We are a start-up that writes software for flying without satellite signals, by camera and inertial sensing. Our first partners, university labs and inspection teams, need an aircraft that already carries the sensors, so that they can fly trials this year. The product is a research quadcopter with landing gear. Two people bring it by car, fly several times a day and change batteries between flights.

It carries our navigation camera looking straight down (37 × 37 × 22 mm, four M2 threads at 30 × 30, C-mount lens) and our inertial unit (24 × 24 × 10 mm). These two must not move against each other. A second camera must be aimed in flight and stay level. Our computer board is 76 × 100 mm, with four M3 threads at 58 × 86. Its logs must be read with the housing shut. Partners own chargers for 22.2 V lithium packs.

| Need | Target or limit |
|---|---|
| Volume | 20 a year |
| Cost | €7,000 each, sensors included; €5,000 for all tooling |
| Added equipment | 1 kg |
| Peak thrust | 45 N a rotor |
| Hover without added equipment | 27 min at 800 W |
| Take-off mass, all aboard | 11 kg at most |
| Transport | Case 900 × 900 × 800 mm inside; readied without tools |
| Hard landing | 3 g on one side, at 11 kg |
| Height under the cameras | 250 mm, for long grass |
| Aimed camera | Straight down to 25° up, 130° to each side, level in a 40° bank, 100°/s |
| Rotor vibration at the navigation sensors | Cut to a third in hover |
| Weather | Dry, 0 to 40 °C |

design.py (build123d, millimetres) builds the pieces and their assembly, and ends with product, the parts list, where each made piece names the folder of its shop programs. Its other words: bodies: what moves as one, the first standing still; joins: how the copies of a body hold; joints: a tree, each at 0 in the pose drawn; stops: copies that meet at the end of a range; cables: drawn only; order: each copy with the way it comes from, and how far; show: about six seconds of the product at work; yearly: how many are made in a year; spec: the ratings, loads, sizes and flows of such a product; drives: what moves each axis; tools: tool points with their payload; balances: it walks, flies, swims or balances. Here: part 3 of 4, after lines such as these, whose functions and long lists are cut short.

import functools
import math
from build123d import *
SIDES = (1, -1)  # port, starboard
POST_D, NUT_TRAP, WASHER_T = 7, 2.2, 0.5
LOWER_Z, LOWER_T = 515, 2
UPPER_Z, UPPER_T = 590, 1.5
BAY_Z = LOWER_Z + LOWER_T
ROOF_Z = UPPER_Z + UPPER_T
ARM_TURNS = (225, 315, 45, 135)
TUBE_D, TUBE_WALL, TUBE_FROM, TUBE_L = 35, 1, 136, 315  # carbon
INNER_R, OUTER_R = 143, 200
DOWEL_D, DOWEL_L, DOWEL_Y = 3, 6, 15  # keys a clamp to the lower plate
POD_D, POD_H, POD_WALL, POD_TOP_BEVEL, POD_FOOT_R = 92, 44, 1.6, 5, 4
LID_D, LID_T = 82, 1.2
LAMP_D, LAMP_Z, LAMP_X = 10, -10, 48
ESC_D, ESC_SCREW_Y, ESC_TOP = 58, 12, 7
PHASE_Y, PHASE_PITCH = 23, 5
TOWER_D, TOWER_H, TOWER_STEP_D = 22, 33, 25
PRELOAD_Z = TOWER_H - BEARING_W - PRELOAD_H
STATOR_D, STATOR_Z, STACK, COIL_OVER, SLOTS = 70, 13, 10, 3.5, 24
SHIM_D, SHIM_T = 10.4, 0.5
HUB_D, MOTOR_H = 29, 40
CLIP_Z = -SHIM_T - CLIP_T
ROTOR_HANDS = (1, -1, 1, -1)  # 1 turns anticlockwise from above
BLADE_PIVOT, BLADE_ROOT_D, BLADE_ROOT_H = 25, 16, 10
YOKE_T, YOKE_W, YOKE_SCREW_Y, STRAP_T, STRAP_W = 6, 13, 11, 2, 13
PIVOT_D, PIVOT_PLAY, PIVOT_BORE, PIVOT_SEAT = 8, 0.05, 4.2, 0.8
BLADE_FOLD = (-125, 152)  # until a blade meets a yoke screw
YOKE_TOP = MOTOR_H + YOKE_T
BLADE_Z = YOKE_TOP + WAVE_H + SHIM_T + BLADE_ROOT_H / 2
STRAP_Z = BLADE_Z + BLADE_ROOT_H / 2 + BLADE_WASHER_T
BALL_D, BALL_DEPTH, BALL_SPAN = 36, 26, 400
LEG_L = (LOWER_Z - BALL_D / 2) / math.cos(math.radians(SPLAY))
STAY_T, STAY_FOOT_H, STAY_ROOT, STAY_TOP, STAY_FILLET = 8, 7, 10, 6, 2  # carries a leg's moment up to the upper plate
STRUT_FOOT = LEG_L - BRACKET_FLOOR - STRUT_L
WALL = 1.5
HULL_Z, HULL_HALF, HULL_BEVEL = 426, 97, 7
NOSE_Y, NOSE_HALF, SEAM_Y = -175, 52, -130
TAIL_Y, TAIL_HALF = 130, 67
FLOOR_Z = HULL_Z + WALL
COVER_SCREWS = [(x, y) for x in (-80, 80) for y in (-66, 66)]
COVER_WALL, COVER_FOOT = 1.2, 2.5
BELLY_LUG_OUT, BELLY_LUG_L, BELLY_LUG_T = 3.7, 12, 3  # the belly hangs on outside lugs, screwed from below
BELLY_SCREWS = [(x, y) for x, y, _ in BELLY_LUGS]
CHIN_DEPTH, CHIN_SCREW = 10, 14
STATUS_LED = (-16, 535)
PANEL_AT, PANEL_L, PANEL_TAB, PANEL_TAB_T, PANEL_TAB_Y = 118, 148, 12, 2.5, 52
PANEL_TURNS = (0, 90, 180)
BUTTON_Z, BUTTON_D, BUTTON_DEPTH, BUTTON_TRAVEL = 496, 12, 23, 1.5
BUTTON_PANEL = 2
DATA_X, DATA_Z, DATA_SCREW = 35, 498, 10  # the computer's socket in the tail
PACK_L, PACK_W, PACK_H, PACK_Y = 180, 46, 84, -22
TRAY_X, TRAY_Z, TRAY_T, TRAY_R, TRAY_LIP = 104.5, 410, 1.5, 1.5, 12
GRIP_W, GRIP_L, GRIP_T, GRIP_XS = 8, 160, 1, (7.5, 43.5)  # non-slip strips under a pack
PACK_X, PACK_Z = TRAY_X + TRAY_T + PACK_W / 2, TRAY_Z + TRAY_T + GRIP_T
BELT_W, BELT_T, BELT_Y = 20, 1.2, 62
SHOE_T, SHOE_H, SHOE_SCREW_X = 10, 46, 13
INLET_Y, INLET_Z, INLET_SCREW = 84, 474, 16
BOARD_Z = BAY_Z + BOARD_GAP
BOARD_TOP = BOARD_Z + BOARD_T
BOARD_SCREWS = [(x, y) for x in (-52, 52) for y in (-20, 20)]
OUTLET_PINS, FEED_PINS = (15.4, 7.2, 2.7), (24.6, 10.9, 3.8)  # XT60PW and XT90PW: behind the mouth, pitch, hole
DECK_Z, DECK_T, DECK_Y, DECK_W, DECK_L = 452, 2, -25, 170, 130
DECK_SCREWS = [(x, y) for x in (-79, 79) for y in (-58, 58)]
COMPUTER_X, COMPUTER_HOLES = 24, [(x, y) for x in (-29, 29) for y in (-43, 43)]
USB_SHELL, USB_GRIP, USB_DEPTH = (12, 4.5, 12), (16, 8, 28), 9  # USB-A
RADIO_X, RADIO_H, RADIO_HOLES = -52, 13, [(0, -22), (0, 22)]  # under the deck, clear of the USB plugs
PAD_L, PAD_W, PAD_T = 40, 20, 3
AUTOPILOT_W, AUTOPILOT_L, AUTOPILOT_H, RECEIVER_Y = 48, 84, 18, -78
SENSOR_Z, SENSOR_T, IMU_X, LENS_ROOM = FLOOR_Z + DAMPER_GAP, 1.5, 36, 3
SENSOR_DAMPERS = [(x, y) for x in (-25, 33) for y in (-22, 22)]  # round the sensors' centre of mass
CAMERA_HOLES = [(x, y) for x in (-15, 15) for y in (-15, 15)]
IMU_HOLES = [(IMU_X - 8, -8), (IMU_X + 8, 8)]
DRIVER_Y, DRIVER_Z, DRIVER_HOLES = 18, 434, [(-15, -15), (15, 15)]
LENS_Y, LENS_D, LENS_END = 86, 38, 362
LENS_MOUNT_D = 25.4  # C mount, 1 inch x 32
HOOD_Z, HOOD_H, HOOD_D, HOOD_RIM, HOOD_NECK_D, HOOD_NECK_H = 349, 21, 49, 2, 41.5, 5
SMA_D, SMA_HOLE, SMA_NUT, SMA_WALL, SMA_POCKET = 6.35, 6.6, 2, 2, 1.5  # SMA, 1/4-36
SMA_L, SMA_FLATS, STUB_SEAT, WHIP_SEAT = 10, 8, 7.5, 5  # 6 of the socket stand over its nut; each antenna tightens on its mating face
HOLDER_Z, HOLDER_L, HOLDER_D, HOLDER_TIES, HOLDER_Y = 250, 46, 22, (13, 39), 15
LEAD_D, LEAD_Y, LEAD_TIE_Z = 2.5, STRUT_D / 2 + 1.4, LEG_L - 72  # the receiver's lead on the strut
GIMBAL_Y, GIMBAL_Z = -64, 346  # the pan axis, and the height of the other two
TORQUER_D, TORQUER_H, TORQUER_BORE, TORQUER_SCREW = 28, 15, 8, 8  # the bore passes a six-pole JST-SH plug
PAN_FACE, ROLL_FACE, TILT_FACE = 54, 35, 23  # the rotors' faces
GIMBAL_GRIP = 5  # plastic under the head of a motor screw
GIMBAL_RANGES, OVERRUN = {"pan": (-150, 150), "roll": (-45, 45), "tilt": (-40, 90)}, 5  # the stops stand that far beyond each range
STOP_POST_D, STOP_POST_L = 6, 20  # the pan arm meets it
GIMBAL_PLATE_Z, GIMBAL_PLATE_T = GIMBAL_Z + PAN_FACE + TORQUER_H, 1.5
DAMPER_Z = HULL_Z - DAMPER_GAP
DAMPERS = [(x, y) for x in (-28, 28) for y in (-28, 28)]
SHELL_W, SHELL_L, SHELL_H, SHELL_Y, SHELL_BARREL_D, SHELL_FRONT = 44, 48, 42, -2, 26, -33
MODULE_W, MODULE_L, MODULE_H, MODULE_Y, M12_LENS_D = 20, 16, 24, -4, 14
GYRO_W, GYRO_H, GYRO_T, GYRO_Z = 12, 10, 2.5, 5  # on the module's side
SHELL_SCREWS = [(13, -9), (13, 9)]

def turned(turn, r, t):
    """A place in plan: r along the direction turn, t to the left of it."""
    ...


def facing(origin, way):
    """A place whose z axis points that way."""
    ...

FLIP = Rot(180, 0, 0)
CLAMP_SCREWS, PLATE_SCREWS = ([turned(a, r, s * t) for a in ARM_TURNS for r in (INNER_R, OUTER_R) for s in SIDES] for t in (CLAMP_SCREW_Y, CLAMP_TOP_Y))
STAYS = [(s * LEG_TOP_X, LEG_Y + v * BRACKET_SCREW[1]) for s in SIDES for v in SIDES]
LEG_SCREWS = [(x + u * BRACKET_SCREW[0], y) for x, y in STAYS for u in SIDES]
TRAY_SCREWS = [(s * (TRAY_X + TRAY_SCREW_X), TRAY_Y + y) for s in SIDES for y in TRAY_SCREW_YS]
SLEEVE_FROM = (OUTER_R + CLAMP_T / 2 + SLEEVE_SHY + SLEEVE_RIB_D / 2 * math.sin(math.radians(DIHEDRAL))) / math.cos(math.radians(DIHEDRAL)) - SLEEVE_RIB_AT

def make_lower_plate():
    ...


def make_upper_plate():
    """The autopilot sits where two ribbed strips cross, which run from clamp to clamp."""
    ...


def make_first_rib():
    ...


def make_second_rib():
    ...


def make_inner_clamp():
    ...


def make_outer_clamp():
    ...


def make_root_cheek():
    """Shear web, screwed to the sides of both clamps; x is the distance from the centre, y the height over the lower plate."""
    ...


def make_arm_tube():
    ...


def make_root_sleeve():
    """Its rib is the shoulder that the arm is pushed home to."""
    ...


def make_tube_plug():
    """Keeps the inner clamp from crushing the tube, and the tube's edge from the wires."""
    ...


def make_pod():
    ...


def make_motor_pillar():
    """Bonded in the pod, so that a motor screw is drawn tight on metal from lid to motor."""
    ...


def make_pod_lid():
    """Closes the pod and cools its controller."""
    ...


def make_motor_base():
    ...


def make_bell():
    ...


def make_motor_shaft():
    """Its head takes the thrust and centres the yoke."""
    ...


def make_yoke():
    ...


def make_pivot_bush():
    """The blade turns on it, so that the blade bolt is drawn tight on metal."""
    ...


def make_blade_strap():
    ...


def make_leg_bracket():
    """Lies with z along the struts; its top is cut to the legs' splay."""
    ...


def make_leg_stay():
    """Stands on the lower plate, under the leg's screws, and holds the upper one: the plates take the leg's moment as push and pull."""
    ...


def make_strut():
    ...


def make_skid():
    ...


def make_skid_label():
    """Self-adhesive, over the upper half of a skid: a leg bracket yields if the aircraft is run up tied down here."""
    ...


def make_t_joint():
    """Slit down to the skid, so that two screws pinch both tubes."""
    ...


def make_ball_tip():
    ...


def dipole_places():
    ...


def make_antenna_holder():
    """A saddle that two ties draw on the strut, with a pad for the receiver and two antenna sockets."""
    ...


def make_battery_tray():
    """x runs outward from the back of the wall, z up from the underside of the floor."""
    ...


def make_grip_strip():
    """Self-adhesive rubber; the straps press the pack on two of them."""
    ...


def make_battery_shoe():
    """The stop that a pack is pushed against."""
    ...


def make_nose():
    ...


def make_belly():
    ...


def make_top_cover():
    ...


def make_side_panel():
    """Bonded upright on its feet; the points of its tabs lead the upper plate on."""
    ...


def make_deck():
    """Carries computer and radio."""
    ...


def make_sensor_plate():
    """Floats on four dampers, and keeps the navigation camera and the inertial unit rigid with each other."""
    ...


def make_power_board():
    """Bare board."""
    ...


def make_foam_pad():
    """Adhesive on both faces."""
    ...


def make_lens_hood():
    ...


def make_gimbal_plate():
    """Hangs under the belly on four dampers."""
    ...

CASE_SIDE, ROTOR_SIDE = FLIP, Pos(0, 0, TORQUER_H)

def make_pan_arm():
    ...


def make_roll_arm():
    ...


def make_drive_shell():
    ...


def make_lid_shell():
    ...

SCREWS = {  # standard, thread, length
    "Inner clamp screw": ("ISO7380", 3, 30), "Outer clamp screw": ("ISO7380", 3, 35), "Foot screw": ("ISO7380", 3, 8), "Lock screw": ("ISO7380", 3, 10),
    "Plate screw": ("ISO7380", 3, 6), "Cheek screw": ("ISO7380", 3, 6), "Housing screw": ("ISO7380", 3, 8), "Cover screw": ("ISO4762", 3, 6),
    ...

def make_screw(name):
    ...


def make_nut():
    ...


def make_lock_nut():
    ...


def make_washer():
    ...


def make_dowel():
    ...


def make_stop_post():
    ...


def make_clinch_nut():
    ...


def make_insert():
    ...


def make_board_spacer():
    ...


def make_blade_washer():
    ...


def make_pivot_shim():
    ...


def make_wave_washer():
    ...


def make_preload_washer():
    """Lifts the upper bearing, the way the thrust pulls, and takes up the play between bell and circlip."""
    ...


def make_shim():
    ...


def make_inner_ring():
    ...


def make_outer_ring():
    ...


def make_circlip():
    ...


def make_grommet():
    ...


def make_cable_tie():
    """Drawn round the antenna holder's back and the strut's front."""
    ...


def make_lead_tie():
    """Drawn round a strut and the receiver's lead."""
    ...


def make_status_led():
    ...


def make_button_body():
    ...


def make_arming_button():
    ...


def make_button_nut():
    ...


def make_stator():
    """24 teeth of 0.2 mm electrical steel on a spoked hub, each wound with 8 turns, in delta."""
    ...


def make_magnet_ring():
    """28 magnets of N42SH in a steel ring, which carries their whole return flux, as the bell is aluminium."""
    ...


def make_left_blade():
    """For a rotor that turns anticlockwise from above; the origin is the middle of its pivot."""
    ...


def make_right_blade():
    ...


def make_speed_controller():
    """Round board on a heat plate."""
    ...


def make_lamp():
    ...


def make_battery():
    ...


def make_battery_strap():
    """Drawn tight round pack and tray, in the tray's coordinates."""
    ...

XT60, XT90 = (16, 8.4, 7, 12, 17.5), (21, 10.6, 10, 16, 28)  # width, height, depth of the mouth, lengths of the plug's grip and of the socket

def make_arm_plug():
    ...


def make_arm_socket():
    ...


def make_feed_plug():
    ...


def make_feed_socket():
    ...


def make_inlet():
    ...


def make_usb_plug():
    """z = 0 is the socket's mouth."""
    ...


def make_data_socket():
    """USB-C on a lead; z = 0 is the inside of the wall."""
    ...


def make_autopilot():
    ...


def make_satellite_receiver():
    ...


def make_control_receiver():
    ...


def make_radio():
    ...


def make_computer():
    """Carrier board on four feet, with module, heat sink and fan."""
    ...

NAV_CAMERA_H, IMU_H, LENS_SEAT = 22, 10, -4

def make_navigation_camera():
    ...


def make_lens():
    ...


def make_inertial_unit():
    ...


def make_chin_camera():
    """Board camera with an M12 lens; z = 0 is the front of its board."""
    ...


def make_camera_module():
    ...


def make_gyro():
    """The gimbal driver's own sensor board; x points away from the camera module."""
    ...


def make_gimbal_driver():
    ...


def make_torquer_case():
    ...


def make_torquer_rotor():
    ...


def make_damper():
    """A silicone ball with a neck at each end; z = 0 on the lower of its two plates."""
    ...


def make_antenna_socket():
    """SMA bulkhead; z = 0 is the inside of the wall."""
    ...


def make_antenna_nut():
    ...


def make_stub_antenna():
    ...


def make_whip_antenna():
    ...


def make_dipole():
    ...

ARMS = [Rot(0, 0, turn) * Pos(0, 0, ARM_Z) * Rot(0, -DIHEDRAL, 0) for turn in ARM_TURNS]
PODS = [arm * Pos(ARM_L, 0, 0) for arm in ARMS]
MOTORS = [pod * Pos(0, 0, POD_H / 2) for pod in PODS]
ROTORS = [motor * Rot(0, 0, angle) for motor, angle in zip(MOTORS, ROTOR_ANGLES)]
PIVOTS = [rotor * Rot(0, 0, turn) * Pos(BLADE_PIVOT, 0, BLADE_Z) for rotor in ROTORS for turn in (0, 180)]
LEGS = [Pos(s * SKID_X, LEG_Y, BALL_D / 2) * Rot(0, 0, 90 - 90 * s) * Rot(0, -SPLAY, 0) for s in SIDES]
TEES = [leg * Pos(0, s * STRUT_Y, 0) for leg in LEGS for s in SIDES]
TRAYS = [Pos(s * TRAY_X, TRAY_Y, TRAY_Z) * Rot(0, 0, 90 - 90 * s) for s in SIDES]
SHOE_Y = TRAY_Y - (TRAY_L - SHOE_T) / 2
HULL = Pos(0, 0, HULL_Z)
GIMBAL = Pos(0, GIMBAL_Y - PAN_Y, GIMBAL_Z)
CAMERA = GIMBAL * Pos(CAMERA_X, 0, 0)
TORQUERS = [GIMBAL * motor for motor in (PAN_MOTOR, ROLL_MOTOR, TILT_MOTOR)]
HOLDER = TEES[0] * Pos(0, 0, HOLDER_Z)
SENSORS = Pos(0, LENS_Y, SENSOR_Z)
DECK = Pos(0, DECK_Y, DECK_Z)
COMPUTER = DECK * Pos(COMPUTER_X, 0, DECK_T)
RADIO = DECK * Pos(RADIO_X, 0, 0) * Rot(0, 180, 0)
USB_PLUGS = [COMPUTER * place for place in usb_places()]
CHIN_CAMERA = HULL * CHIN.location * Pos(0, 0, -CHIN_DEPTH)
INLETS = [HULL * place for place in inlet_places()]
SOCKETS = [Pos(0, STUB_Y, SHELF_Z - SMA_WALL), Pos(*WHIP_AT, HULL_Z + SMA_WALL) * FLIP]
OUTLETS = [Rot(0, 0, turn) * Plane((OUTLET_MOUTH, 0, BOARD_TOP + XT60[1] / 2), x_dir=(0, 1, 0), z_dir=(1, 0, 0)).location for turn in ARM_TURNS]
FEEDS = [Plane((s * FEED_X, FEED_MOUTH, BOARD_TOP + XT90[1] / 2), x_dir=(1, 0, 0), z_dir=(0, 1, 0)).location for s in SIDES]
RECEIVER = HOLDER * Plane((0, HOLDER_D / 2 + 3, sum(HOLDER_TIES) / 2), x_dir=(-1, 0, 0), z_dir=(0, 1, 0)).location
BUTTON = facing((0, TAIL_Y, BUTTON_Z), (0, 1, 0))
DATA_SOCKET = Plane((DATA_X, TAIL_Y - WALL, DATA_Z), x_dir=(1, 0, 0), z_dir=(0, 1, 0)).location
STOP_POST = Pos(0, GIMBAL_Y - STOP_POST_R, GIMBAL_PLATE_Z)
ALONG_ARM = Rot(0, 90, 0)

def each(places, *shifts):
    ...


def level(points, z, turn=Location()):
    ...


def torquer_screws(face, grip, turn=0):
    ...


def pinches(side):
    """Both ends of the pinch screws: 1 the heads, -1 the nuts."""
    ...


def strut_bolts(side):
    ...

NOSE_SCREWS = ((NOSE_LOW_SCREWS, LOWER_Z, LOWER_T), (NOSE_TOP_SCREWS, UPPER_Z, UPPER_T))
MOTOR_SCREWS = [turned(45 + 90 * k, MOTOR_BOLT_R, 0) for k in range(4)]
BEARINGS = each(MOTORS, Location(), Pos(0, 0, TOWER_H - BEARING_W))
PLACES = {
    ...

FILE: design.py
    "Lock screw": level([turned(turn, OUTER_R, 0) for turn in ARM_TURNS], LOWER_Z, FLIP),
    "Plate screw": level(PLATE_SCREWS + STAYS, ROOF_Z),
    "Arm tube": each(ARMS, Pos(TUBE_FROM, 0, 0)),
    "Root sleeve": each(ARMS, Pos(SLEEVE_FROM, 0, 0) * ALONG_ARM),
    "Tube plug": each(ARMS, Pos(TUBE_FROM, 0, 0) * ALONG_ARM),
    "Pod": PODS,
    "Pod lid": each(PODS, Pos(0, 0, -POD_H / 2)),
    "Speed controller": each(PODS, Pos(0, 0, LID_T - POD_H / 2)),
    "Controller screw": each(PODS, *[Pos(0, s * ESC_SCREW_Y, -POD_H / 2) * FLIP for s in SIDES]),
    "Lamp": each(PODS, facing((LAMP_X, 0, LAMP_Z), (1, 0, 0))),
    "Pinch washer": pinches(1), "Pinch screw": each(pinches(1), Pos(0, 0, WASHER_T)), "Pinch nut": pinches(-1),
    "Motor pillar": each(PODS, *level(MOTOR_SCREWS, LID_T - POD_H / 2)),
    "Motor screw": each(PODS, *level(MOTOR_SCREWS, -POD_H / 2, FLIP)),
    "Preload washer": each(MOTORS, Pos(0, 0, PRELOAD_Z)),
    "Motor base": MOTORS, "Stator": MOTORS, "Bearing outer ring": BEARINGS, "Bearing inner ring": BEARINGS,
    "Bell": ROTORS, "Magnet ring": ROTORS, "Motor shaft": ROTORS,
    "Shim": each(ROTORS, Pos(0, 0, -SHIM_T), Pos(0, 0, TOWER_H)),
    "Circlip": each(ROTORS, Pos(0, 0, CLIP_Z)),
    "Yoke": each(ROTORS, Pos(0, 0, MOTOR_H)),
    "Yoke screw": each(ROTORS, *[Pos(0, s * YOKE_SCREW_Y, YOKE_TOP) for s in SIDES]),
    "Pivot bush": each(PIVOTS, Pos(0, 0, YOKE_TOP - PIVOT_SEAT - BLADE_Z)),
    "Wave washer": each(PIVOTS, Pos(0, 0, YOKE_TOP - BLADE_Z)),
    "Pivot shim": each(PIVOTS, Pos(0, 0, -BLADE_ROOT_H / 2 - SHIM_T)),
    "Blade washer": each(PIVOTS, Pos(0, 0, BLADE_ROOT_H / 2)),
    "Left blade": [pivot for k, pivot in enumerate(PIVOTS) if ROTOR_HANDS[k // 2] > 0],
    "Right blade": [pivot for k, pivot in enumerate(PIVOTS) if ROTOR_HANDS[k // 2] < 0],
    "Blade strap": each(ROTORS, Pos(0, 0, STRAP_Z)),
    "Blade bolt": each(PIVOTS, Pos(0, 0, STRAP_Z + STRAP_T - BLADE_Z)),
    "Leg bracket": each(LEGS, Pos(0, 0, LEG_L)),
    "Leg stay": level(STAYS, BAY_Z, Rot(90, 0, 0)),
    "Leg screw": level(LEG_SCREWS, BAY_Z + STAY_FOOT_H),
    "Strut": each(TEES, Pos(0, 0, STRUT_FOOT)),
    "Strut bolt": strut_bolts(1), "Strut nut": strut_bolts(-1),
    "T-joint": TEES, "Skid": LEGS, "Skid label": LEGS,
    "Ball tip": each(LEGS, *[facing((0, s * BALL_SPAN / 2, 0), (0, -s, 0)) for s in SIDES]),
    "Antenna holder": [HOLDER],
    "Cable tie": [HOLDER * Pos(0, 0, z) for z in HOLDER_TIES],
    "Lead tie": [TEES[0] * Pos(0, 0, LEAD_TIE_Z)],
    "Dipole": each([HOLDER], *dipole_places()),
    "Control receiver": [RECEIVER],
    "Battery tray": TRAYS,

    "Tray nut": level(TRAY_SCREWS, LOWER_Z - TRAY_T, FLIP),
    "Tray screw": level(TRAY_SCREWS, BAY_Z),
    "Port shoe": [Pos(PACK_X, SHOE_Y, TRAY_Z + TRAY_T)], "Starboard shoe": [Pos(-PACK_X, SHOE_Y, TRAY_Z + TRAY_T)],
    "Grip strip": each(TRAYS, *[Pos(x, 0, TRAY_T) for x in GRIP_XS]),
    "Battery": [Pos(s * PACK_X, PACK_Y, PACK_Z) for s in SIDES],
    "Battery strap": each(TRAYS, *[Pos(0, s * BELT_Y, 0) for s in SIDES]),
    "Inlet": INLETS, "Battery plug": each(INLETS, Pos(0, 0, 2.5)),
    "Nose": [HULL], "Belly": [HULL], "Top cover": [Pos(0, 0, ROOF_Z)],
    "Side panel": [Rot(0, 0, turn) * Pos(PANEL_AT, 0, BAY_Z) for turn in PANEL_TURNS],
    "Insert": [place for points, z, _ in NOSE_SCREWS for place in level(points, z)],
    "Belly nut": level(BELLY_SCREWS, BAY_Z),
    "Housing screw": level(BELLY_SCREWS, LOWER_Z - BELLY_LUG_T, FLIP) + [place for points, z, t in NOSE_SCREWS for place in level(points, z + t)],
    "Cover nut": level(COVER_SCREWS, UPPER_Z, FLIP),
    "Cover screw": level(COVER_SCREWS, ROOF_Z + COVER_FOOT),
    "Power board": [Pos(0, 0, BOARD_Z)],
    "Board spacer": level(BOARD_SCREWS, BAY_Z), "Board screw": level(BOARD_SCREWS, BOARD_TOP), "Board nut": level(BOARD_SCREWS, LOWER_Z, FLIP),
    "Arm socket": OUTLETS, "Arm plug": OUTLETS, "Feed socket": FEEDS, "Feed plug": FEEDS,
    "Foam pad": level([(0, -28), (0, 28)], ROOF_Z) + level([(0, RECEIVER_Y)], ROOF_Z, Rot(0, 0, 90)),
    "Autopilot": [Pos(0, 0, ROOF_Z + PAD_T)],
    "Satellite receiver": [Pos(0, RECEIVER_Y, ROOF_Z + PAD_T)],
    "Antenna socket": SOCKETS, "Antenna nut": each(SOCKETS, Pos(0, 0, SMA_WALL)),
    "Stub antenna": [SOCKETS[0] * Pos(0, 0, SMA_L - STUB_SEAT)], "Whip antenna": [SOCKETS[1] * Pos(0, 0, SMA_L - WHIP_SEAT)],
    "Button body": [BUTTON], "Arming button": [BUTTON], "Button nut": [BUTTON],
    "Status lamp": [facing((STATUS_LED[0], NOSE_Y + 7, STATUS_LED[1]), (0, -1, 0))],
    "Grommet": [Pos(0, GIMBAL_Y, HULL_Z) * FLIP],
    "Chin camera": [CHIN_CAMERA],
    "Deck": [DECK], "Computer": [COMPUTER], "Radio": [RADIO], "USB plug": USB_PLUGS, "Data socket": [DATA_SOCKET],
    "Unit screw": (each([COMPUTER], *level(COMPUTER_HOLES, -DECK_T, FLIP)) + each([RADIO], *level(RADIO_HOLES, -DECK_T, FLIP))
                   + each([DATA_SOCKET], *[Pos(s * DATA_SCREW, 0, WALL) for s in SIDES]) + [STOP_POST * Pos(0, 0, GIMBAL_PLATE_T)]),
    "Post screw": (each([DECK], *level(DECK_SCREWS, DECK_T)) + each(INLETS, *[Pos(s * INLET_SCREW, 0, 2.5) for s in SIDES])
                   + level([(s * PACK_X + u * SHOE_SCREW_X, SHOE_Y) for s in SIDES for u in SIDES], TRAY_Z, FLIP)),
    "Sensor plate": [SENSORS], "Navigation camera": [SENSORS * Pos(0, 0, SENSOR_T)], "Inertial unit": [SENSORS * Pos(IMU_X, 0, SENSOR_T)],
    "Lens": [SENSORS * Pos(0, 0, SENSOR_T + LENS_SEAT)], "Lens hood": [Pos(0, LENS_Y, HOOD_Z)],
    "Sensor screw": each([SENSORS], *level(CAMERA_HOLES + IMU_HOLES, 0, FLIP)) + torquer_screws(TORQUERS[0] * CASE_SIDE, GIMBAL_PLATE_T),
    "Gimbal driver": [Pos(0, DRIVER_Y, DRIVER_Z)],
    "Small screw": (level([(x, DRIVER_Y + y) for x, y in DRIVER_HOLES], DRIVER_Z + 1.6)
                    + each([CHIN_CAMERA], *level([(s * CHIN_SCREW, s * CHIN_SCREW) for s in SIDES], -1.6, FLIP))),
    "Damper": level([(x, GIMBAL_Y + y) for x, y in DAMPERS], DAMPER_Z) + level([(x, LENS_Y + y) for x, y in SENSOR_DAMPERS], FLOOR_Z),
    "Gimbal plate": [Pos(0, GIMBAL_Y, GIMBAL_PLATE_Z)], "Stop post": [STOP_POST * FLIP],
    "Gimbal motor case": TORQUERS, "Gimbal motor rotor": TORQUERS,
    "Pan arm": [GIMBAL], "Roll arm": [GIMBAL], "Drive shell": [CAMERA], "Lid shell": [CAMERA],
    "Camera module": [CAMERA * Pos(0, MODULE_Y, 0)], "Gyro": [CAMERA * Pos(MODULE_W / 2, MODULE_Y, GYRO_Z)],
    "Gimbal screw": (torquer_screws(TORQUERS[0] * ROTOR_SIDE, GIMBAL_GRIP) + torquer_screws(TORQUERS[1] * CASE_SIDE, GIMBAL_GRIP)
                     + torquer_screws(TORQUERS[1] * ROTOR_SIDE, GIMBAL_GRIP, 90) + torquer_screws(TORQUERS[2] * CASE_SIDE, GIMBAL_GRIP)),
    "Shell screw": torquer_screws(TORQUERS[2] * ROTOR_SIDE, TILT_FACE - SHELL_W / 2 + WALL),
    "Case screw": [CAMERA * facing((-3, y, z), (-1, 0, 0)) for y, z in SHELL_SCREWS],
}


def copies(name, shape=None):
    """All copies of a piece; a screw's shape comes from its table."""
    shape = shape or make_screw(name)
    return [place * shape for place in PLACES[name]]


if __name__ == "__main__":
    assembly = Compound(children=[
        *copies("Lower plate", make_lower_plate()),  # Lower plate
        *copies("Upper plate", make_upper_plate()),  # Upper plate
        *copies("First rib", make_first_rib()),  # First rib
        *copies("Second rib", make_second_rib()),  # Second rib
        *copies("Inner clamp", make_inner_clamp()),  # Inner clamp
        *copies("Outer clamp", make_outer_clamp()),  # Outer clamp
        *copies("Dowel", make_dowel()),  # Dowel
        *copies("Root cheek", make_root_cheek()),  # Root cheek
        *copies("Cheek screw"),  # Cheek screw
        *copies("Foot screw"),  # Foot screw
        *copies("Inner clamp screw"),  # Inner clamp screw
        *copies("Outer clamp screw"),  # Outer clamp screw
        *copies("Lock screw"),  # Lock screw
        *copies("Plate screw"),  # Plate screw
        *copies("Arm tube", make_arm_tube()),  # Arm tube
        *copies("Root sleeve", make_root_sleeve()),  # Root sleeve
        *copies("Tube plug", make_tube_plug()),  # Tube plug
        *copies("Pod", make_pod()),  # Pod
        *copies("Pod lid", make_pod_lid()),  # Pod lid
        *copies("Speed controller", make_speed_controller()),  # Speed controller
        *copies("Controller screw"),  # Controller screw
        *copies("Lamp", make_lamp()),  # Lamp
        *copies("Pinch washer", make_washer()),  # Pinch washer
        *copies("Pinch screw"),  # Pinch screw
        *copies("Pinch nut", make_nut()),  # Pinch nut
        *copies("Motor pillar", make_motor_pillar()),  # Motor pillar
        *copies("Motor screw"),  # Motor screw
        *copies("Motor base", make_motor_base()),  # Motor base
        *copies("Stator", make_stator()),  # Stator
        *copies("Preload washer", make_preload_washer()),  # Preload washer
        *copies("Bearing outer ring", make_outer_ring()),  # Bearing outer ring
        *copies("Bearing inner ring", make_inner_ring()),  # Bearing inner ring
        *copies("Bell", make_bell()),  # Bell
        *copies("Magnet ring", make_magnet_ring()),  # Magnet ring
        *copies("Motor shaft", make_motor_shaft()),  # Motor shaft
        *copies("Shim", make_shim()),  # Shim
        *copies("Circlip", make_circlip()),  # Circlip
        *copies("Yoke", make_yoke()),  # Yoke
        *copies("Yoke screw"),  # Yoke screw
        *copies("Pivot bush", make_pivot_bush()),  # Pivot bush
        *copies("Wave washer", make_wave_washer()),  # Wave washer
        *copies("Pivot shim", make_pivot_shim()),  # Pivot shim
        *copies("Blade washer", make_blade_washer()),  # Blade washer
        *copies("Left blade", make_left_blade()),  # Left blade
        *copies("Right blade", make_right_blade()),  # Right blade
        *copies("Blade strap", make_blade_strap()),  # Blade strap
        *copies("Blade bolt"),  # Blade bolt
        *copies("Leg bracket", make_leg_bracket()),  # Leg bracket
        *copies("Leg stay", make_leg_stay()),  # Leg stay
        *copies("Leg screw"),  # Leg screw
        *copies("Strut", make_strut()),  # Strut
        *copies("Strut bolt"),  # Strut bolt
        *copies("Strut nut", make_lock_nut()),  # Strut nut
        *copies("T-joint", make_t_joint()),  # T-joint
        *copies("Skid", make_skid()),  # Skid
        *copies("Skid label", make_skid_label()),  # Skid label
        *copies("Ball tip", make_ball_tip()),  # Ball tip
        *copies("Antenna holder", make_antenna_holder()),  # Antenna holder
        *copies("Cable tie", make_cable_tie()),  # Cable tie
        *copies("Lead tie", make_lead_tie()),  # Lead tie
        *copies("Dipole", make_dipole()),  # Dipole
        *copies("Control receiver", make_control_receiver()),  # Control receiver
        *copies("Battery tray", make_battery_tray()),  # Battery tray
        *copies("Tray nut", make_clinch_nut()),  # Tray nut
        *copies("Tray screw"),  # Tray screw
        *copies("Grip strip", make_grip_strip()),  # Grip strip
        *copies("Port shoe", make_battery_shoe()),  # Port shoe
        *copies("Starboard shoe", make_battery_shoe()),  # Starboard shoe
        *copies("Battery", make_battery()),  # Battery
        *copies("Battery strap", make_battery_strap()),  # Battery strap
        *copies("Inlet", make_inlet()),  # Inlet
        *copies("Battery plug", make_feed_plug()),  # Battery plug
        *copies("Nose", make_nose()),  # Nose
        *copies("Belly", make_belly()),  # Belly
        *copies("Top cover", make_top_cover()),  # Top cover
        *copies("Side panel", make_side_panel()),  # Side panel
        *copies("Insert", make_insert()),  # Insert
        *copies("Belly nut", make_clinch_nut()),  # Belly nut
        *copies("Housing screw"),  # Housing screw
        *copies("Cover nut", make_clinch_nut()),  # Cover nut
        *copies("Cover screw"),  # Cover screw
        *copies("Power board", make_power_board()),  # Power board
        *copies("Board spacer", make_board_spacer()),  # Board spacer
        *copies("Board screw"),  # Board screw
        *copies("Board nut", make_lock_nut()),  # Board nut
        *copies("Arm socket", make_arm_socket()),  # Arm socket
        *copies("Arm plug", make_arm_plug()),  # Arm plug
        *copies("Feed socket", make_feed_socket()),  # Feed socket
        *copies("Feed plug", make_feed_plug()),  # Feed plug
        *copies("Foam pad", make_foam_pad()),  # Foam pad
        *copies("Autopilot", make_autopilot()),  # Autopilot
        *copies("Satellite receiver", make_satellite_receiver()),  # Satellite receiver
        *copies("Antenna socket", make_antenna_socket()),  # Antenna socket
        *copies("Antenna nut", make_antenna_nut()),  # Antenna nut
        *copies("Stub antenna", make_stub_antenna()),  # Stub antenna
        *copies("Whip antenna", make_whip_antenna()),  # Whip antenna
        *copies("Button body", make_button_body()),  # Button body
        *copies("Arming button", make_arming_button()),  # Arming button
        *copies("Button nut", make_button_nut()),  # Button nut
        *copies("Status lamp", make_status_led()),  # Status lamp
        *copies("Grommet", make_grommet()),  # Grommet
        *copies("Chin camera", make_chin_camera()),  # Chin camera
        *copies("Deck", make_deck()),  # Deck
        *copies("Computer", make_computer()),  # Computer
        *copies("Radio", make_radio()),  # Radio
        *copies("USB plug", make_usb_plug()),  # USB plug
        *copies("Data socket", make_data_socket()),  # Data socket
        *copies("Unit screw"),  # Unit screw
        *copies("Post screw"),  # Post screw
        *copies("Sensor plate", make_sensor_plate()),  # Sensor plate
        *copies("Navigation camera", make_navigation_camera()),  # Navigation camera
        *copies("Inertial unit", make_inertial_unit()),  # Inertial unit
        *copies("Lens", make_lens()),  # Lens
        *copies("Lens hood", make_lens_hood()),  # Lens hood
        *copies("Sensor screw"),  # Sensor screw
        *copies("Gimbal driver", make_gimbal_driver()),  # Gimbal driver
        *copies("Small screw"),  # Small screw
        *copies("Damper", make_damper()),  # Damper
        *copies("Gimbal plate", make_gimbal_plate()),  # Gimbal plate
        *copies("Stop post", make_stop_post()),  # Stop post
        *copies("Gimbal motor case", make_torquer_case()),  # Gimbal motor case
        *copies("Gimbal motor rotor", make_torquer_rotor()),  # Gimbal motor rotor
        *copies("Pan arm", make_pan_arm()),  # Pan arm
        *copies("Roll arm", make_roll_arm()),  # Roll arm
        *copies("Drive shell", make_drive_shell()),  # Drive shell
        *copies("Lid shell", make_lid_shell()),  # Lid shell
        *copies("Camera module", make_camera_module()),  # Camera module
        *copies("Gyro", make_gyro()),  # Gyro
        *copies("Gimbal screw"),  # Gimbal screw
        *copies("Shell screw"),  # Shell screw
        *copies("Case screw"),  # Case screw
    ])


# ---------------------------------------------------------------- Pieces

def folder_of(name):
    return name.lower().replace(" ", "_").replace("-", "_")


def made(name, material, finish, folder=None, **more):
    return {name: {"folder": folder or folder_of(name), "material": material, "finish": finish, **more}}


def bought(name, what, finish, grams=None, **more):
    return {name: {"bought": what, "finish": finish, **({"grams": grams} if grams else {}), **more}}


def thread(d, pitch, start, end, male=False):
    return {"male": male, "d": d, "pitch": pitch, "from": list(start), "to": list(end)}


def tapped(d, points, z, to):
    return [thread(d, {2: 0.4, 3: 0.5}[d], (x, y, z), (x, y, to)) for x, y in points]


def screw_name(standard, d, length):
    return f"TAPPING {d}x{length}" if standard == "TAPPING" else f"{standard} M{d}x{length}"


ALLOY, SOFT_ALLOY, NYLON = "aluminium 7075-T6", "aluminium 6061-T6", "PA12"
ANODISED, BLACK, GREY, RUBBER = "#18191c anodised", "#18191c plastic", "#2e2f34 plastic", "black rubber"
MOTOR = "frameless brushless motor 7010, 24 slots, 28 poles, N42SH, 280 rpm/V, 22.2 V 35 A"
TORQUER = "brushless gimbal motor 28 x 15 with 8 mm hollow shaft, bearings and magnetic encoder, 12 V 0.5 A"
TORQUER_HOLES = [turned(90 * k, TORQUER_SCREW, 0) for k in range(4)]
SWITCH = "panel push button 12 mm, momentary, flush, 2 A"
SMA_PITCH = 0.706

PIECES = {}
for entry in (
        *[made(name, ALLOY, ANODISED) for name in ("Lower plate", "Upper plate", "First rib", "Second rib", "Inner clamp", "Outer clamp", "Root cheek",
                                                  "Leg stay", "Strut", "Skid", "Yoke", "Blade strap")],
        *[made(name, SOFT_ALLOY, ANODISED) for name in ("Root sleeve", "Pod lid", "Motor base", "Bell", "Leg bracket", "Sensor plate")],
        *[made(name, NYLON, BLACK) for name in ("Pod", "T-joint", "Antenna holder", "Side panel", "Lens hood", "Pan arm", "Roll arm", "Drive shell", "Lid shell")],
        *[made(name, NYLON, GREY) for name in ("Nose", "Belly", "Top cover")],
        made("Port shoe", NYLON, "#8a1c20 plastic", "battery_shoe"),
        made("Starboard shoe", NYLON, BLACK, "battery_shoe"),
        made("Battery tray", "aluminium 5052-H32", ANODISED),
        made("Motor shaft", "stainless steel 420", "stainless steel"),
        made("Pivot bush", "stainless steel 304", "stainless steel"),
        made("Motor pillar", SOFT_ALLOY, "aluminium"),
        made("Tube plug", "PA6", BLACK),
        *[made(name, "rubber EPDM", RUBBER) for name in ("Ball tip", "Grip strip")],
        made("Foam pad", "foam", "black foam"),
        *[made(name, "phenolic laminate", BLACK) for name in ("Deck", "Gimbal plate")],
        made("Power board", "FR4", "green plastic"),
        *[bought(name, screw_name(*size), "blackened steel") for name, size in SCREWS.items()],
        *[bought(name, "ISO10511 M3", "blackened steel") for name in ("Strut nut", "Board nut")],
        bought("Pinch nut", "ISO4032 M3", "blackened steel"),
        bought("Pinch washer", "ISO7089 M3", "blackened steel"),
        bought("Dowel", f"ISO2338 {DOWEL_D}x{DOWEL_L}", "steel"),
        bought("Tray nut", "CLINCH M3", "zinc steel"),
        *[bought(name, "CLINCH M3", "stainless steel") for name in ("Cover nut", "Belly nut")],  # the hardened type, as 7075 is too hard for the common one
        *[bought(name, "BEARING 688", "steel") for name in ("Bearing outer ring", "Bearing inner ring")],
        bought("Insert", "INSERT M3x6", "brass"),
        bought("Button body", SWITCH, "stainless steel", 5, material="stainless steel 304", threads=[thread(BUTTON_D, 0.75, (0, 0, 0), (0, 0, -12), True)]),
        bought("Arming button", SWITCH, "stainless steel", 0.8, material="stainless steel 304"),
        bought("Button nut", SWITCH, "nickel", 1.1, material="nickel brass", threads=[thread(BUTTON_D, 0.75, (0, 0, -BUTTON_PANEL), (0, 0, -BUTTON_PANEL - 3))]),
        bought("Status lamp", "LED 5", "white plastic"),
        bought("Board spacer", "aluminium round spacer M3 x 6, plain, outside 6", "aluminium", material="aluminium"),
        bought("Stop post", "aluminium round spacer M3 x 20, threaded, outside 6", ANODISED, material="aluminium", threads=tapped(3, [(0, 0)], 0, STOP_POST_L)),
        bought("Arm tube", "carbon fibre tube 35 x 33, roll-wrapped, cut to 315", BLACK, 52, material="carbon fibre"),
        bought("Blade washer", "ptfe washer M8, 8.4 x 16 x 1.6", "white plastic", material="PTFE"),
        bought("Wave washer", "wave spring washer 8 x 14 x 0.15, for 8 mm shaft, 25 N", "bright steel", 0.119, material="spring steel", flexible=True),
        bought("Preload washer", "wave spring washer for bearing 625, 15.6 x 12.8 x 0.2, 20 N", "bright steel", 0.098, material="spring steel", flexible=True),
        bought("Pivot shim", "shim ring 8 x 14 x 0.5, steel, DIN 988", "steel", material="steel"),
        bought("Shim", "inner-ring shim 8 x 10.4 x 0.5, steel", "steel", material="steel"),
        bought("Circlip", "shaft circlip DIN 471 8 x 0.8, groove 7.6 x 0.9", "blackened steel", material="spring steel", flexible=True),
        bought("Grommet", "rubber grommet for a 12 mm hole, 12 x 8, 1.5 mm panel", RUBBER, material="rubber"),
        *[bought(name, "cable tie 2.5 x 100, nylon, 80 N", BLACK, material="PA6", flexible=True) for name in ("Cable tie", "Lead tie")],
        bought("Damper", "silicone gimbal damper ball for 7 mm holes, 0.6 N/mm", RUBBER, material="silicone"),
        bought("Battery strap", "hook-and-loop battery strap 20 x 350", "#3a1416 fabric", 6, material="fabric", flexible=True),
        bought("Stator", MOTOR, "copper", 125, material="electrical steel"),
        bought("Magnet ring", MOTOR, "steel", 48, material="steel"),
        bought("Left blade", "folding propeller blade 22 x 7.2 inch, anticlockwise, carbon", BLACK, 28, material="carbon fibre"),
        bought("Right blade", "folding propeller blade 22 x 7.2 inch, clockwise, carbon", BLACK, 28, material="carbon fibre"),
        bought("Speed controller", "round brushless speed controller 6S 50 A, with 5 V lamp output", "#15301f plastic", 40,
               threads=tapped(3, [(0, s * ESC_SCREW_Y) for s in SIDES], 0, 4)),
        bought("Lamp", "navigation LED lamp 10 mm, 5 V 0.3 W", "clear", 2, material="PC"),
        bought("Skid label", "polyester label 100 x 25, printed: Do not tie down here. Tie down by all four arms, close to the frame", "yellow plastic", 0.7),
        bought("Battery", "lithium-polymer pack 6S 22.2 V 11 Ah 15C, with 100 A fuse, protection board and thermistor", "#1b2424 plastic", 1250),
        bought("Inlet", "XT90E-M panel connector 90 A", BLACK, 12),
        bought("Battery plug", "XT90-S anti-spark plug 90 A", BLACK, 9),
        bought("Feed socket", "XT90PW-M board connector 90 A", "yellow plastic", 8),
        bought("Feed plug", "XT90-F plug 90 A", "yellow plastic", 7),
        bought("Arm socket", "XT60PW-F board connector 60 A", "yellow plastic", 4),
        bought("Arm plug", "XT60-M plug 60 A", "yellow plastic", 3.5),
        bought("Autopilot", "flight controller with two inertial units, barometer and compass, 5 V 3 W", "#d8731f plastic", 73),
        bought("Satellite receiver", "GNSS receiver, 5 V 0.5 W", BLACK, 18),
        bought("Control receiver", "868 MHz control receiver, 5 V 0.3 W", BLACK, 3),
        bought("Radio", "2.4 GHz data radio, 12 V 4 W", "aluminium", 38, threads=tapped(3, RADIO_HOLES, 0, 5)),
        bought("Computer", "embedded computer with carrier board, heat sink and fan, 12 V 15 W", "#15301f plastic", 150, threads=tapped(3, COMPUTER_HOLES, 0, 5)),
        bought("Navigation camera", "global-shutter USB camera, C mount, 5 V 2 W", BLACK, 40,
               threads=tapped(2, CAMERA_HOLES, 0, 5) + [thread(LENS_MOUNT_D, 0.794, (0, 0, LENS_SEAT), (0, 0, LENS_SEAT + 6))]),
        bought("Lens", "C-mount lens 8 mm f/1.8", BLACK, 80, threads=[thread(LENS_MOUNT_D, 0.794, (0, 0, 0), (0, 0, 4), True)]),
        bought("Inertial unit", "inertial measurement unit, 5 V 0.3 W", "#b02020 paint", 12, threads=tapped(2, [(x - IMU_X, y) for x, y in IMU_HOLES], 0, 5)),
        bought("Chin camera", "USB board camera with M12 lens, 5 V 1 W", BLACK, 14),
        bought("Camera module", "USB camera module with M12 lens, 5 V 1 W", BLACK, 16),
        bought("Gyro", "gyro and accelerometer board for the gimbal controller, I2C, 5 V 0.05 W", "#15301f plastic", 0.8),
        bought("USB plug", "USB-A plug, moulded on its lead, 2 A", BLACK, 6),
        bought("Data socket", "USB-C panel socket on a lead, two M3 at 20, 3 A", BLACK, 5, threads=tapped(3, [(s * DATA_SCREW, 0) for s in SIDES], 0, -6)),
        bought("Gimbal driver", "three-axis gimbal controller, 12 to 26 V in, 18 W", "#15301f plastic", 9),
        bought("Gimbal motor case", TORQUER, ANODISED, 18, threads=tapped(2, TORQUER_HOLES, 0, 4)),
        bought("Gimbal motor rotor", TORQUER, ANODISED, 14, threads=tapped(2, TORQUER_HOLES, TORQUER_H, TORQUER_H - 4)),
        bought("Antenna socket", "SMA bulkhead socket, 1/4-36", "brass", material="brass", threads=[thread(SMA_D, SMA_PITCH, (0, 0, 0), (0, 0, SMA_L), True)]),
        bought("Antenna nut", "SMA nut, 1/4-36", "brass", material="brass", threads=[thread(SMA_D, SMA_PITCH, (0, 0, 0), (0, 0, SMA_NUT))]),
        bought("Stub antenna", "helical GNSS antenna, SMA", "#232a36 plastic", 24, threads=[thread(SMA_D, SMA_PITCH, (0, 0, SMA_NUT), (0, 0, STUB_SEAT))]),
        bought("Whip antenna", "2.4 GHz whip antenna, SMA", BLACK, 12, threads=[thread(SMA_D, SMA_PITCH, (0, 0, 0), (0, 0, WHIP_SEAT))]),
        bought("Dipole", "868 MHz T antenna with coaxial lead", BLACK, 3)):
    PIECES.update(entry)


def named(name, *numbers):
    """Copies of a piece by their numbers; all of them if none is given."""
    return [f"{name}-{n}" for n in numbers or range(1, len(PLACES[name]) + 1)]


def share(name, k, per):
    """The numbers of the copies that belong to arm, leg or tray k."""
    return [name, *range(k * per + 1, (k + 1) * per + 1)]


def numbers(vector):
    return [round(v, 4) + 0 for v in vector]


def spot(place, x=0, y=0, z=0):
    return (place * Pos(x, y, z)).position


def heading(place, x=0, y=0, z=1):
    return numbers(spot(place, x, y, z) - place.position)


# ---------------------------------------------------------------- Bodies, joins and joints

ROTOR_NAMES = ("front right rotor", "front left rotor", "rear left rotor", "rear right rotor")
ROTOR_PARTS = (("Bell", 1), ("Magnet ring", 1), ("Motor shaft", 1), ("Bearing inner ring", 2), ("Shim", 2), ("Circlip", 1),
               ("Yoke", 1), ("Yoke screw", 2), ("Pivot bush", 2), ("Wave washer", 2), ("Pivot shim", 2), ("Blade washer", 2), ("Blade strap", 1), ("Blade bolt", 2))
BLADES = [f"{'Left' if hand > 0 else 'Right'} blade-{k // 2 * 2 + n}" for k, hand in enumerate(ROTOR_HANDS) for n in (1, 2)]
FOLDS = [sorted(hand * end for end in BLADE_FOLD) for hand in ROTOR_HANDS for _ in range(2)]
BODIES = {
    "frame": named("Lower plate"),
    **{rotor: [copy for name, per in ROTOR_PARTS for copy in named(*share(name, k, per))] for k, rotor in enumerate(ROTOR_NAMES)},
    **{f"blade {p + 1}": [blade] for p, blade in enumerate(BLADES)},
    "pan arm": ["Gimbal motor rotor-1", "Pan arm-1", "Gimbal motor case-2", *named("Gimbal screw", 1, 2, 3, 4)],
    "roll arm": ["Gimbal motor rotor-2", "Roll arm-1", "Gimbal motor case-3", *named("Gimbal screw", 5, 6, 7, 8)],
    "camera": ["Gimbal motor rotor-3", "Drive shell-1", "Lid shell-1", "Camera module-1", "Gyro-1", *named("Shell screw"), *named("Case screw")],
    "button": named("Arming button")}


def joined(how, name, host, *chosen):
    """Each copy of a piece with its host, the copies being shared out evenly."""
    per = len(PLACES[name]) / len(PLACES[host])
    return [[f"{name}-{n}", f"{host}-{int((n - 1) // per) + 1}", how] for n in chosen or range(1, len(PLACES[name]) + 1)]


JOINS = [
    *joined("press", "Bearing outer ring", "Motor base", 1, 3, 5, 7), *joined("press", "Motor shaft", "Bell"),
    *joined("press", "Bearing inner ring", "Motor shaft"),  # a push fit, h5, between the bell and the circlip
    *joined("glue", "Stator", "Motor base"), *joined("glue", "Magnet ring", "Bell"), *joined("snap", "Circlip", "Motor shaft"),
    # Sleeve and pod are bonded on the tube with epoxy, in a jig that takes the sleeve by its lock hole and the pod by its motor face: level within 0.2 degrees
    *joined("glue", "Root sleeve", "Arm tube"), *joined("glue", "Pod", "Arm tube"), *joined("clamp", "Pod", "Arm tube"),
    *joined("glue", "Tube plug", "Arm tube"), *joined("glue", "Motor pillar", "Pod"), *joined("glue", "Lamp", "Pod"),
    *joined("clamp", "Inner clamp", "Arm tube"), *joined("clamp", "Outer clamp", "Root sleeve"),
    *[[f"Dowel-{2 * k + n}", f"{name}-{k + 1}", "press"] for k in range(4) for n, name in ((1, "Inner clamp"), (2, "Outer clamp"))],
    *joined("glue", "First rib", "Upper plate"), *joined("glue", "Second rib", "Upper plate"), *joined("glue", "Side panel", "Lower plate"),
    *[one for how in ("clamp", "glue") for tube in ("Skid", "Strut") for one in joined(how, "T-joint", tube)], *joined("glue", "Ball tip", "Skid"), *joined("glue", "Skid label", "Skid"),
    *[[tie, "Strut-1", "tie"] for tie in named("Cable tie")], *joined("tie", "Cable tie", "Antenna holder"), *joined("tie", "Lead tie", "Strut"), *joined("glue", "Dipole", "Antenna holder"),
    *joined("glue", "Control receiver", "Antenna holder"),  # double-sided tape
    *joined("press", "Tray nut", "Battery tray"), *joined("press", "Cover nut", "Upper plate"), *joined("press", "Belly nut", "Lower plate"),
    *joined("tie", "Battery strap", "Battery"), *joined("tie", "Battery strap", "Battery tray"),  # closed by hook and loop
    *joined("press", "Insert", "Nose"),  # melted in
    *joined("solder", "Arm socket", "Power board"), *joined("solder", "Feed socket", "Power board"),
    # plugged in by hand and held by their sprung contacts
    *joined("press", "Arm plug", "Arm socket"), *joined("press", "Feed plug", "Feed socket"), *joined("press", "Battery plug", "Inlet"),
    *joined("press", "USB plug", "Computer"),
    # self-adhesive
    *joined("glue", "Foam pad", "Upper plate"), *joined("glue", "Foam pad", "Autopilot", 1, 2), *joined("glue", "Foam pad", "Satellite receiver", 3),
    *joined("glue", "Grip strip", "Battery tray"), *joined("glue", "Gyro", "Camera module"),
    *joined("glue", "Status lamp", "Nose"), *joined("snap", "Grommet", "Belly"), *joined("glue", "Lens hood", "Lens"),
    *joined("glue", "Camera module", "Drive shell"),  # a bead of silicone takes up the play in its nest
    *joined("snap", "Damper", "Belly"), *joined("snap", "Damper", "Gimbal plate", 1, 2, 3, 4), *joined("snap", "Damper", "Sensor plate", 5, 6, 7, 8)]

GIMBAL_AT = numbers(GIMBAL.position)
JOINTS = [
    *[{"name": rotor, "type": "hinge", "on": "frame", "moves": rotor, "at": numbers(motor.position), "axis": heading(motor)} for rotor, motor in zip(ROTOR_NAMES, MOTORS)],
    {"name": "pan", "type": "hinge", "on": "frame", "moves": "pan arm", "at": [0, GIMBAL_Y, GIMBAL_Z], "axis": [0, 0, 1], "range": list(GIMBAL_RANGES["pan"])},
    {"name": "roll", "type": "hinge", "on": "pan arm", "moves": "roll arm", "at": GIMBAL_AT, "axis": [0, 1, 0], "range": list(GIMBAL_RANGES["roll"])},
    {"name": "tilt", "type": "hinge", "on": "roll arm", "moves": "camera", "at": GIMBAL_AT, "axis": [1, 0, 0], "range": list(GIMBAL_RANGES["tilt"])},
    {"name": "arming", "type": "slide", "on": "frame", "moves": "button", "at": [0, TAIL_Y, BUTTON_Z], "axis": [0, -1, 0], "range": [0, BUTTON_TRAVEL]},
    *[{"name": f"fold {p + 1}", "type": "hinge", "on": ROTOR_NAMES[p // 2], "moves": f"blade {p + 1}", "at": numbers(pivot.position), "axis": heading(pivot),
       "range": FOLDS[p], "holds_by": [f"Pivot shim-{p + 1}", BLADES[p]]} for p, pivot in enumerate(PIVOTS)]]  # the wave washer presses the shim on the blade
STOPS = [{"joint": f"fold {p + 1}", "at": end, "between": [BLADES[p], f"Yoke screw-{screw + 1}"]} for p in range(len(PIVOTS)) for end, screw in zip(FOLDS[p], (p ^ 1, p))]
DRIVES = [
    *[{"joint": rotor, "by": [f"Stator-{k}", f"Magnet ring-{k}"], "rated": 0.6, "peak": 1.2, "speed": 27000} for k, rotor in enumerate(ROTOR_NAMES, 1)],
    *[{"joint": joint, "by": [f"Gimbal motor case-{k}", f"Gimbal motor rotor-{k}"], "rated": 0.03, "peak": 0.06, "speed": 120} for k, joint in enumerate(("pan", "roll", "tilt"), 1)]]


# ---------------------------------------------------------------- Order of assembly

OUT, IN = (0, 0, 1), (0, 0, -1)


def put(name, *chosen, way=OUT, travel=30):
    """Steps for copies that come from that way, in their own axes; those that share a way share a step."""
    steps = {}
    for n in chosen or range(1, len(PLACES[name]) + 1):
        steps.setdefault(tuple(heading(PLACES[name][n - 1], *way)), []).append(f"{name}-{n}")
    return [{"put": together, "from": list(direction), "travel": travel} for direction, together in steps.items()]


def fit(what, place, way=OUT, travel=30):
    """One step for a group or a unit, its way given in the axes of a place."""
    return [{"put": what, "from": heading(place, *way), "travel": travel}]


def group(name, first, *steps):
    return [{"group": name, "steps": [{"put": [first]}, *[step for some in steps for step in some]]}]


def arm_order(k):
    n, pod, motor = k + 1, PODS[k], MOTORS[k]
    lower, upper = ([f"Bearing outer ring-{i}", f"Bearing inner ring-{i}"] for i in (2 * k + 1, 2 * k + 2))
    return [
        # the bell is balanced with its magnets and shaft to G 6.3, by putty under its rim; blades come as matched pairs
        # the upper bearing is then pushed home by its inner ring, with the shaft's head on the anvil
        *group(f"bell {n}", f"Bell-{n}", put("Magnet ring", n, way=IN), put("Motor shaft", n, travel=50), put("Shim", 2 * n, way=IN, travel=45), fit(upper, motor, IN, 45)),
        # a hollow anvil backs the lower bearing's inner ring; its sprung pin takes the shaft's centre hole, and keeps the magnets off the stator on the way in
        *group(f"motor {n}", f"Motor base-{n}", fit(lower, motor, IN, 15), put("Preload washer", n, travel=15), put("Stator", n),
               fit([f"@bell {n}"], motor, OUT, 45), put("Shim", 2 * n - 1, way=IN, travel=10), put("Circlip", n, way=IN, travel=10)),
        *group(f"lid {n}", f"Pod lid-{n}", put("Speed controller", n), put(*share("Controller screw", k, 2), travel=10)),
        *group(f"pod {n}", f"Pod-{n}", put(*share("Motor pillar", k, 4), travel=50), put("Lamp", n, travel=15)),
        *group(f"arm {n}", f"Arm tube-{n}", put("Root sleeve", n, way=IN, travel=120), put("Tube plug", n, way=IN, travel=20), fit([f"@pod {n}"], pod, (1, 0, 0), 80),
               put(*share("Pinch washer", k, 2), travel=20), put(*share("Pinch screw", k, 2), travel=25), put(*share("Pinch nut", k, 2), travel=20),
               fit([f"@motor {n}"], pod), fit([f"@lid {n}"], pod, IN), put(*share("Motor screw", k, 4), travel=55)),
        *group(f"inner clamp {n}", f"Inner clamp-{n}", put("Dowel", 2 * k + 1, way=IN, travel=10)),
        *group(f"outer clamp {n}", f"Outer clamp-{n}", put("Dowel", 2 * k + 2, way=IN, travel=10))]

def root_order(k):
    """Both clamps are screwed to the plate first; the arm slides in to its shoulder, and is clocked before it is clamped."""
    n = k + 1
    return [*fit([f"@inner clamp {n}"], WORLD), *put("Foot screw", n, travel=15), *fit([f"@outer clamp {n}"], WORLD), *put("Foot screw", n + 4, travel=15),
            *put("Inner clamp screw", n, travel=40), *put("Outer clamp screw", n, travel=40), *fit([f"@arm {n}"], ARMS[k], (1, 0, 0), 110), *put("Lock screw", n, travel=15),
            *put("Root cheek", 2 * k + 1, way=IN, travel=15), *put("Cheek screw", *[4 * k + i for i in (1, 2, 17, 18)], travel=10),
            *put("Root cheek", 2 * k + 2, travel=15), *put("Cheek screw", *[4 * k + i for i in (3, 4, 19, 20)], travel=10)]


def tray_order(k):
    return [*group(f"tray {k + 1}", f"Battery tray-{k + 1}", put(*share("Tray nut", k, 3), travel=10), put(("Port shoe", "Starboard shoe")[k], way=(0, -1, 0), travel=20),
                   put(*share("Post screw", 4 + k, 2), travel=15), put(*share("Grip strip", k, 2), travel=15)),
            *fit([f"@tray {k + 1}"], Location(), IN, 120)]


def leg_order(k):
    leg, holder = LEGS[k], ([] if k else fit(["@antennas"], HOLDER, (0, 1, 0)))
    return [*group(f"leg {k + 1}", f"Skid-{k + 1}", put("T-joint", 2 * k + 1, way=(0, 1, 0), travel=150), put("T-joint", 2 * k + 2, way=(0, -1, 0), travel=150),
                   put(*share("Ball tip", k, 2), way=IN), put("Skid label", k + 1, travel=15), put(*share("Strut", k, 2), travel=50), put(*share("Pinch washer", 2 + k, 4), travel=15),
                   put(*share("Pinch screw", 2 + k, 4), travel=25), put(*share("Pinch nut", 2 + k, 4), travel=20), holder),
            *fit([f"@leg {k + 1}"], leg, IN, 40), *put(*share("Strut bolt", k, 2), travel=35), *put(*share("Strut nut", k, 2), travel=15)]


def gimbal_motor(n, way):
    return fit([f"Gimbal motor case-{n}", f"Gimbal motor rotor-{n}"], TORQUERS[n - 1], way, 20)


WORLD = Location()
ORDER = [
    *[step for k in range(4) for step in arm_order(k)],
    *group("board", "Power board-1", put("Arm socket", way=(0, 1, 0), travel=15), put("Feed socket", way=(0, -1, 0), travel=15)),
    # the harness is laid in each arm's channel, and its plugs go through each motor, before that motor is screwed on
    *group("module", "Camera module-1", put("Gyro", way=(1, 0, 0), travel=10)),
    *group("camera", "Drive shell-1", gimbal_motor(3, IN), put("Shell screw"), fit(["@module"], WORLD, (-1, 0, 0)), put("Lid shell", way=(-1, 0, 0)), put("Case screw")),
    *group("roll arm", "Roll arm-1", gimbal_motor(2, IN), put("Gimbal screw", 5, 6, travel=15), fit(["@camera"], WORLD, (-1, 0, 0), 60), put("Gimbal screw", 7, 8, travel=15)),
    *group("gimbal", "Pan arm-1", gimbal_motor(1, IN), put("Gimbal screw", 1, 2, travel=15), fit(["@roll arm"], WORLD, (0, -1, 0), 70), put("Gimbal screw", 3, 4, travel=15),
           put("Gimbal plate"), put("Sensor screw", 7, 8, travel=10), put("Stop post", way=(0, 1, 0), travel=20), put("Unit screw", 9, travel=10), put("Damper", 1, 2, 3, 4, travel=15)),
    *group("sensors", "Sensor plate-1", put("Navigation camera"), put("Inertial unit"), put("Sensor screw", *range(1, 7), travel=10), put("Damper", 5, 6, 7, 8, way=IN, travel=15)),
    *group("deck", "Deck-1", put("Computer"), put("Radio"), put("Unit screw", *range(1, 7), travel=10)),
    # the gimbal goes on the open belly: its dampers are pulled through, and its leads plugged into the driver, before the deck covers them
    *group("belly", "Belly-1", put("Grommet", travel=10), fit(["@sensors"], WORLD, OUT, 100), put("Lens", way=IN), put("Lens hood", way=IN, travel=15),
           put("Gimbal driver", travel=90), put("Small screw", 1, 2, travel=15), fit(["@gimbal"], WORLD, IN, 40),
           put("Antenna socket", 2, way=IN, travel=20), put("Antenna nut", 2, travel=15), put("Whip antenna", travel=15),
           fit(["Button body-1", "Arming button-1"], BUTTON), put("Button nut", way=IN, travel=25), put("Data socket", way=IN, travel=15), put("Unit screw", 7, 8, travel=10),
           put("Inlet", travel=25), put("Post screw", 5, 6, 7, 8, travel=15), fit(["@deck"], WORLD, OUT, 80), put("Post screw", 1, 2, 3, 4, travel=15),
           put("USB plug", travel=15)),
    *group("nose", "Nose-1", put("Insert", travel=10), put("Chin camera", way=IN, travel=25), put("Small screw", 3, 4, travel=10), put("Status lamp", way=IN, travel=15)),
    *group("upper plate", "Upper plate-1", put("Cover nut", travel=10), put("First rib", way=(0, -1, 0), travel=15), put("Second rib", way=(0, -1, 0), travel=15)),
    *group("cover", "Top cover-1", put("Antenna socket", 1, way=IN, travel=25), put("Antenna nut", 1, travel=15), put("Stub antenna", travel=15)),
    *group("antennas", "Antenna holder-1", put("Dipole", travel=15), put("Control receiver", travel=15)),
    {"put": ["Lower plate-1"]}, *put("Belly nut", travel=10),
    *put("Board spacer"), *fit(["@board"], WORLD), *put("Board screw"), *put("Board nut"),
    *[step for k in range(4) for step in root_order(k)],
    *put("Leg bracket", way=IN), *put("Leg stay", way=(0, 1, 0)), *put("Leg screw"),
    *tray_order(0), *tray_order(1), *put("Tray screw"),
    *fit(["@belly"], WORLD, IN, 120), *put("Housing screw", *range(1, 7), travel=15), *fit(["@nose"], WORLD, (0, -1, 0), 60), *put("Housing screw", 7, 8),
    # the legs go on while the frame is open: the receiver's lead is laid over the lower plate, and a side panel's notch closes over it
    *leg_order(0), *leg_order(1), {"put": named("Cable tie") + named("Lead tie"), "in_place": "tied"},
    *put("Arm plug", travel=12), *put("Feed plug", travel=15), *put("Side panel", travel=80),
    *fit(["@upper plate"], WORLD), *put("Plate screw"), *put("Housing screw", 9, 10),
    *put("Foam pad"), *put("Autopilot"), *put("Satellite receiver"), *fit(["@cover"], WORLD, OUT, 60), *put("Cover screw", travel=60),
    *put("Battery", way=(0, 1, 0), travel=200), {"put": named("Battery strap"), "in_place": "threaded"}, *put("Battery plug", travel=15),
    *put("Yoke"), *put("Yoke screw"), *put("Pivot bush"), *put("Wave washer"), *put("Pivot shim"), *put("Left blade"), *put("Right blade"),
    *put("Blade washer"), *put("Blade strap"), *put("Blade bolt")]



def cable(d, finish, corners, bodies=None, radii=None):
    """A cable through corners, with bends of 3.3 diameters unless radii gives each; bodies names what carries each corner."""
    corners = [Vector(corner) for corner in corners]
    bodies = bodies or ["frame"] * len(corners)
    ways = [(b - a).normalized() for a, b in zip(corners, corners[1:])]
    marks = [(bodies[0], corners[0], ways[0])]
    radii = radii or [3.3 * d] * len(corners)
    for body, corner, radius, before, after in zip(bodies[1:], corners[1:], radii[1:], ways, ways[1:]):
        reach = radius * math.tan(math.radians(before.get_angle(after)) / 2)
        marks += [(body, corner - before * reach, before), (body, corner + after * reach, after)]
    marks.append((bodies[-1], corners[-1], ways[-1]))
    kept = [mark for mark, following in zip(marks, marks[1:]) if (following[1] - mark[1]).length > 0.8] + marks[-1:]
    return {"d": d, "finish": finish, "through": [[body, [round(v, 2) for v in at], numbers(way)] for body, at, way in kept]}


RED, DARK, WHITE = "red rubber", "black rubber", "grey rubber"
PORT_X, PORT_Z = AUTOPILOT_W / 2 + 1.5, ROOF_Z + PAD_T + AUTOPILOT_H / 2
RAIL_Z, UNIT_Z = BOARD_TOP + 7, DECK_Z + DECK_T
RADIO_Z, HEADER_Z, DRIVER_TOP = DECK_Z - RADIO_H / 2, UNIT_Z + 13, DRIVER_Z + 5.5
USB_ENDS = [spot(plug, z=USB_SHELL[2] - USB_DEPTH + USB_GRIP[2]) for plug in USB_PLUGS]  # gimbal camera, radio, chin camera, navigation camera
USB_Z = USB_ENDS[0].Z


def arm_cables(k):
    arm, pod, turn = ARMS[k], PODS[k], ARM_TURNS[k]
    sx, sy = (math.copysign(1, v) for v in turned(turn, 1, 0))
    board = LID_T + ESC_TOP - POD_H / 2
    return [
        *[cable(4, colour, [spot(OUTLETS[k], t, 0, XT60[3]), spot(OUTLETS[k], t, 0, XT60[3] + 12), spot(arm, TUBE_FROM - 12, t, -2), spot(pod, -75, t, -2),
                            spot(pod, -42, t, board + 2.5), spot(pod, -24, t, board + 2.5)]) for t, colour in ((3.6, RED), (-3.6, DARK))],
        cable(2.5, WHITE, [(sx * PORT_X, sy * 32, PORT_Z), (sx * 56, sy * 32, PORT_Z), (sx * 56, sy * 56, 560), spot(arm, TUBE_FROM - 14, 7, 5), spot(pod, -70, 7, 5),
                           spot(pod, -38, 11, board + 2), spot(pod, -24, 11, board + 2)]),
        *[cable(3.5, DARK, [spot(pod, i * PHASE_PITCH, PHASE_Y, board + 3), spot(pod, i * PHASE_PITCH, PHASE_Y, POD_H / 2 + 2),
                          spot(MOTORS[k], *turned(90 - i * 360 / SLOTS, PHASE_Y + 2, 0), STATOR_Z - COIL_OVER)]) for i in (-1, 0, 1)],
        cable(1.6, WHITE, [spot(pod, 26, 0, board + 2), spot(pod, 30, 0, board + 2), spot(pod, LAMP_X - 12, 0, LAMP_Z), spot(pod, LAMP_X - 8, 0, LAMP_Z)])]


def supply_cables(k):
    """On feed socket and inlet alike, plus (red) is at the flat end, their +x, and minus at the cut corners."""
    s, feed, pole = SIDES[k], FEEDS[k], FEED_PINS[1] / 2
    lead_z, front = PACK_Z + PACK_H - 16, PACK_Y - PACK_L / 2
    loop = ([(150, INLET_Y, 385), (150, -40, 368), (170, front - 15, 385), (PACK_X, front - 34, 440)],
            [(-162, INLET_Y, 385), (-135, -10, 372), (-118, front - 34, 400)])[k]

    def wire(colour, x, drop):
        start, end = spot(feed, x, 0, XT90[3]), spot(INLETS[k], x, 0, -18)
        return cable(5.5, colour, [start, (start.X, drop, start.Z), (start.X, drop, end.Z), (s * 62, INLET_Y, end.Z), end])

    return [cable(7, DARK, [spot(INLETS[k], z=2.5 + XT90[3]), (s * 146, INLET_Y, INLET_Z), *loop, (s * PACK_X, front - 34, lead_z), (s * PACK_X, front, lead_z)]),
            wire(RED, pole, (97, 108)[k]), wire(DARK, -pole, 97)]


def beside(corners, shift):
    """The same way, shifted sideways; the shift turns with it at each corner."""
    ways = [(b - a).normalized() for a, b in zip(corners, corners[1:])]
    shifted = [corners[0] + shift]
    for corner, before, after in zip(corners[1:], ways, ways[1:]):
        mitre = shift - before * (shift.dot(before + after) / before.dot(before + after))
        shifted.append(corner + mitre)
        shift = mitre - after * mitre.dot(after)
    return shifted + [corners[-1] + shift]
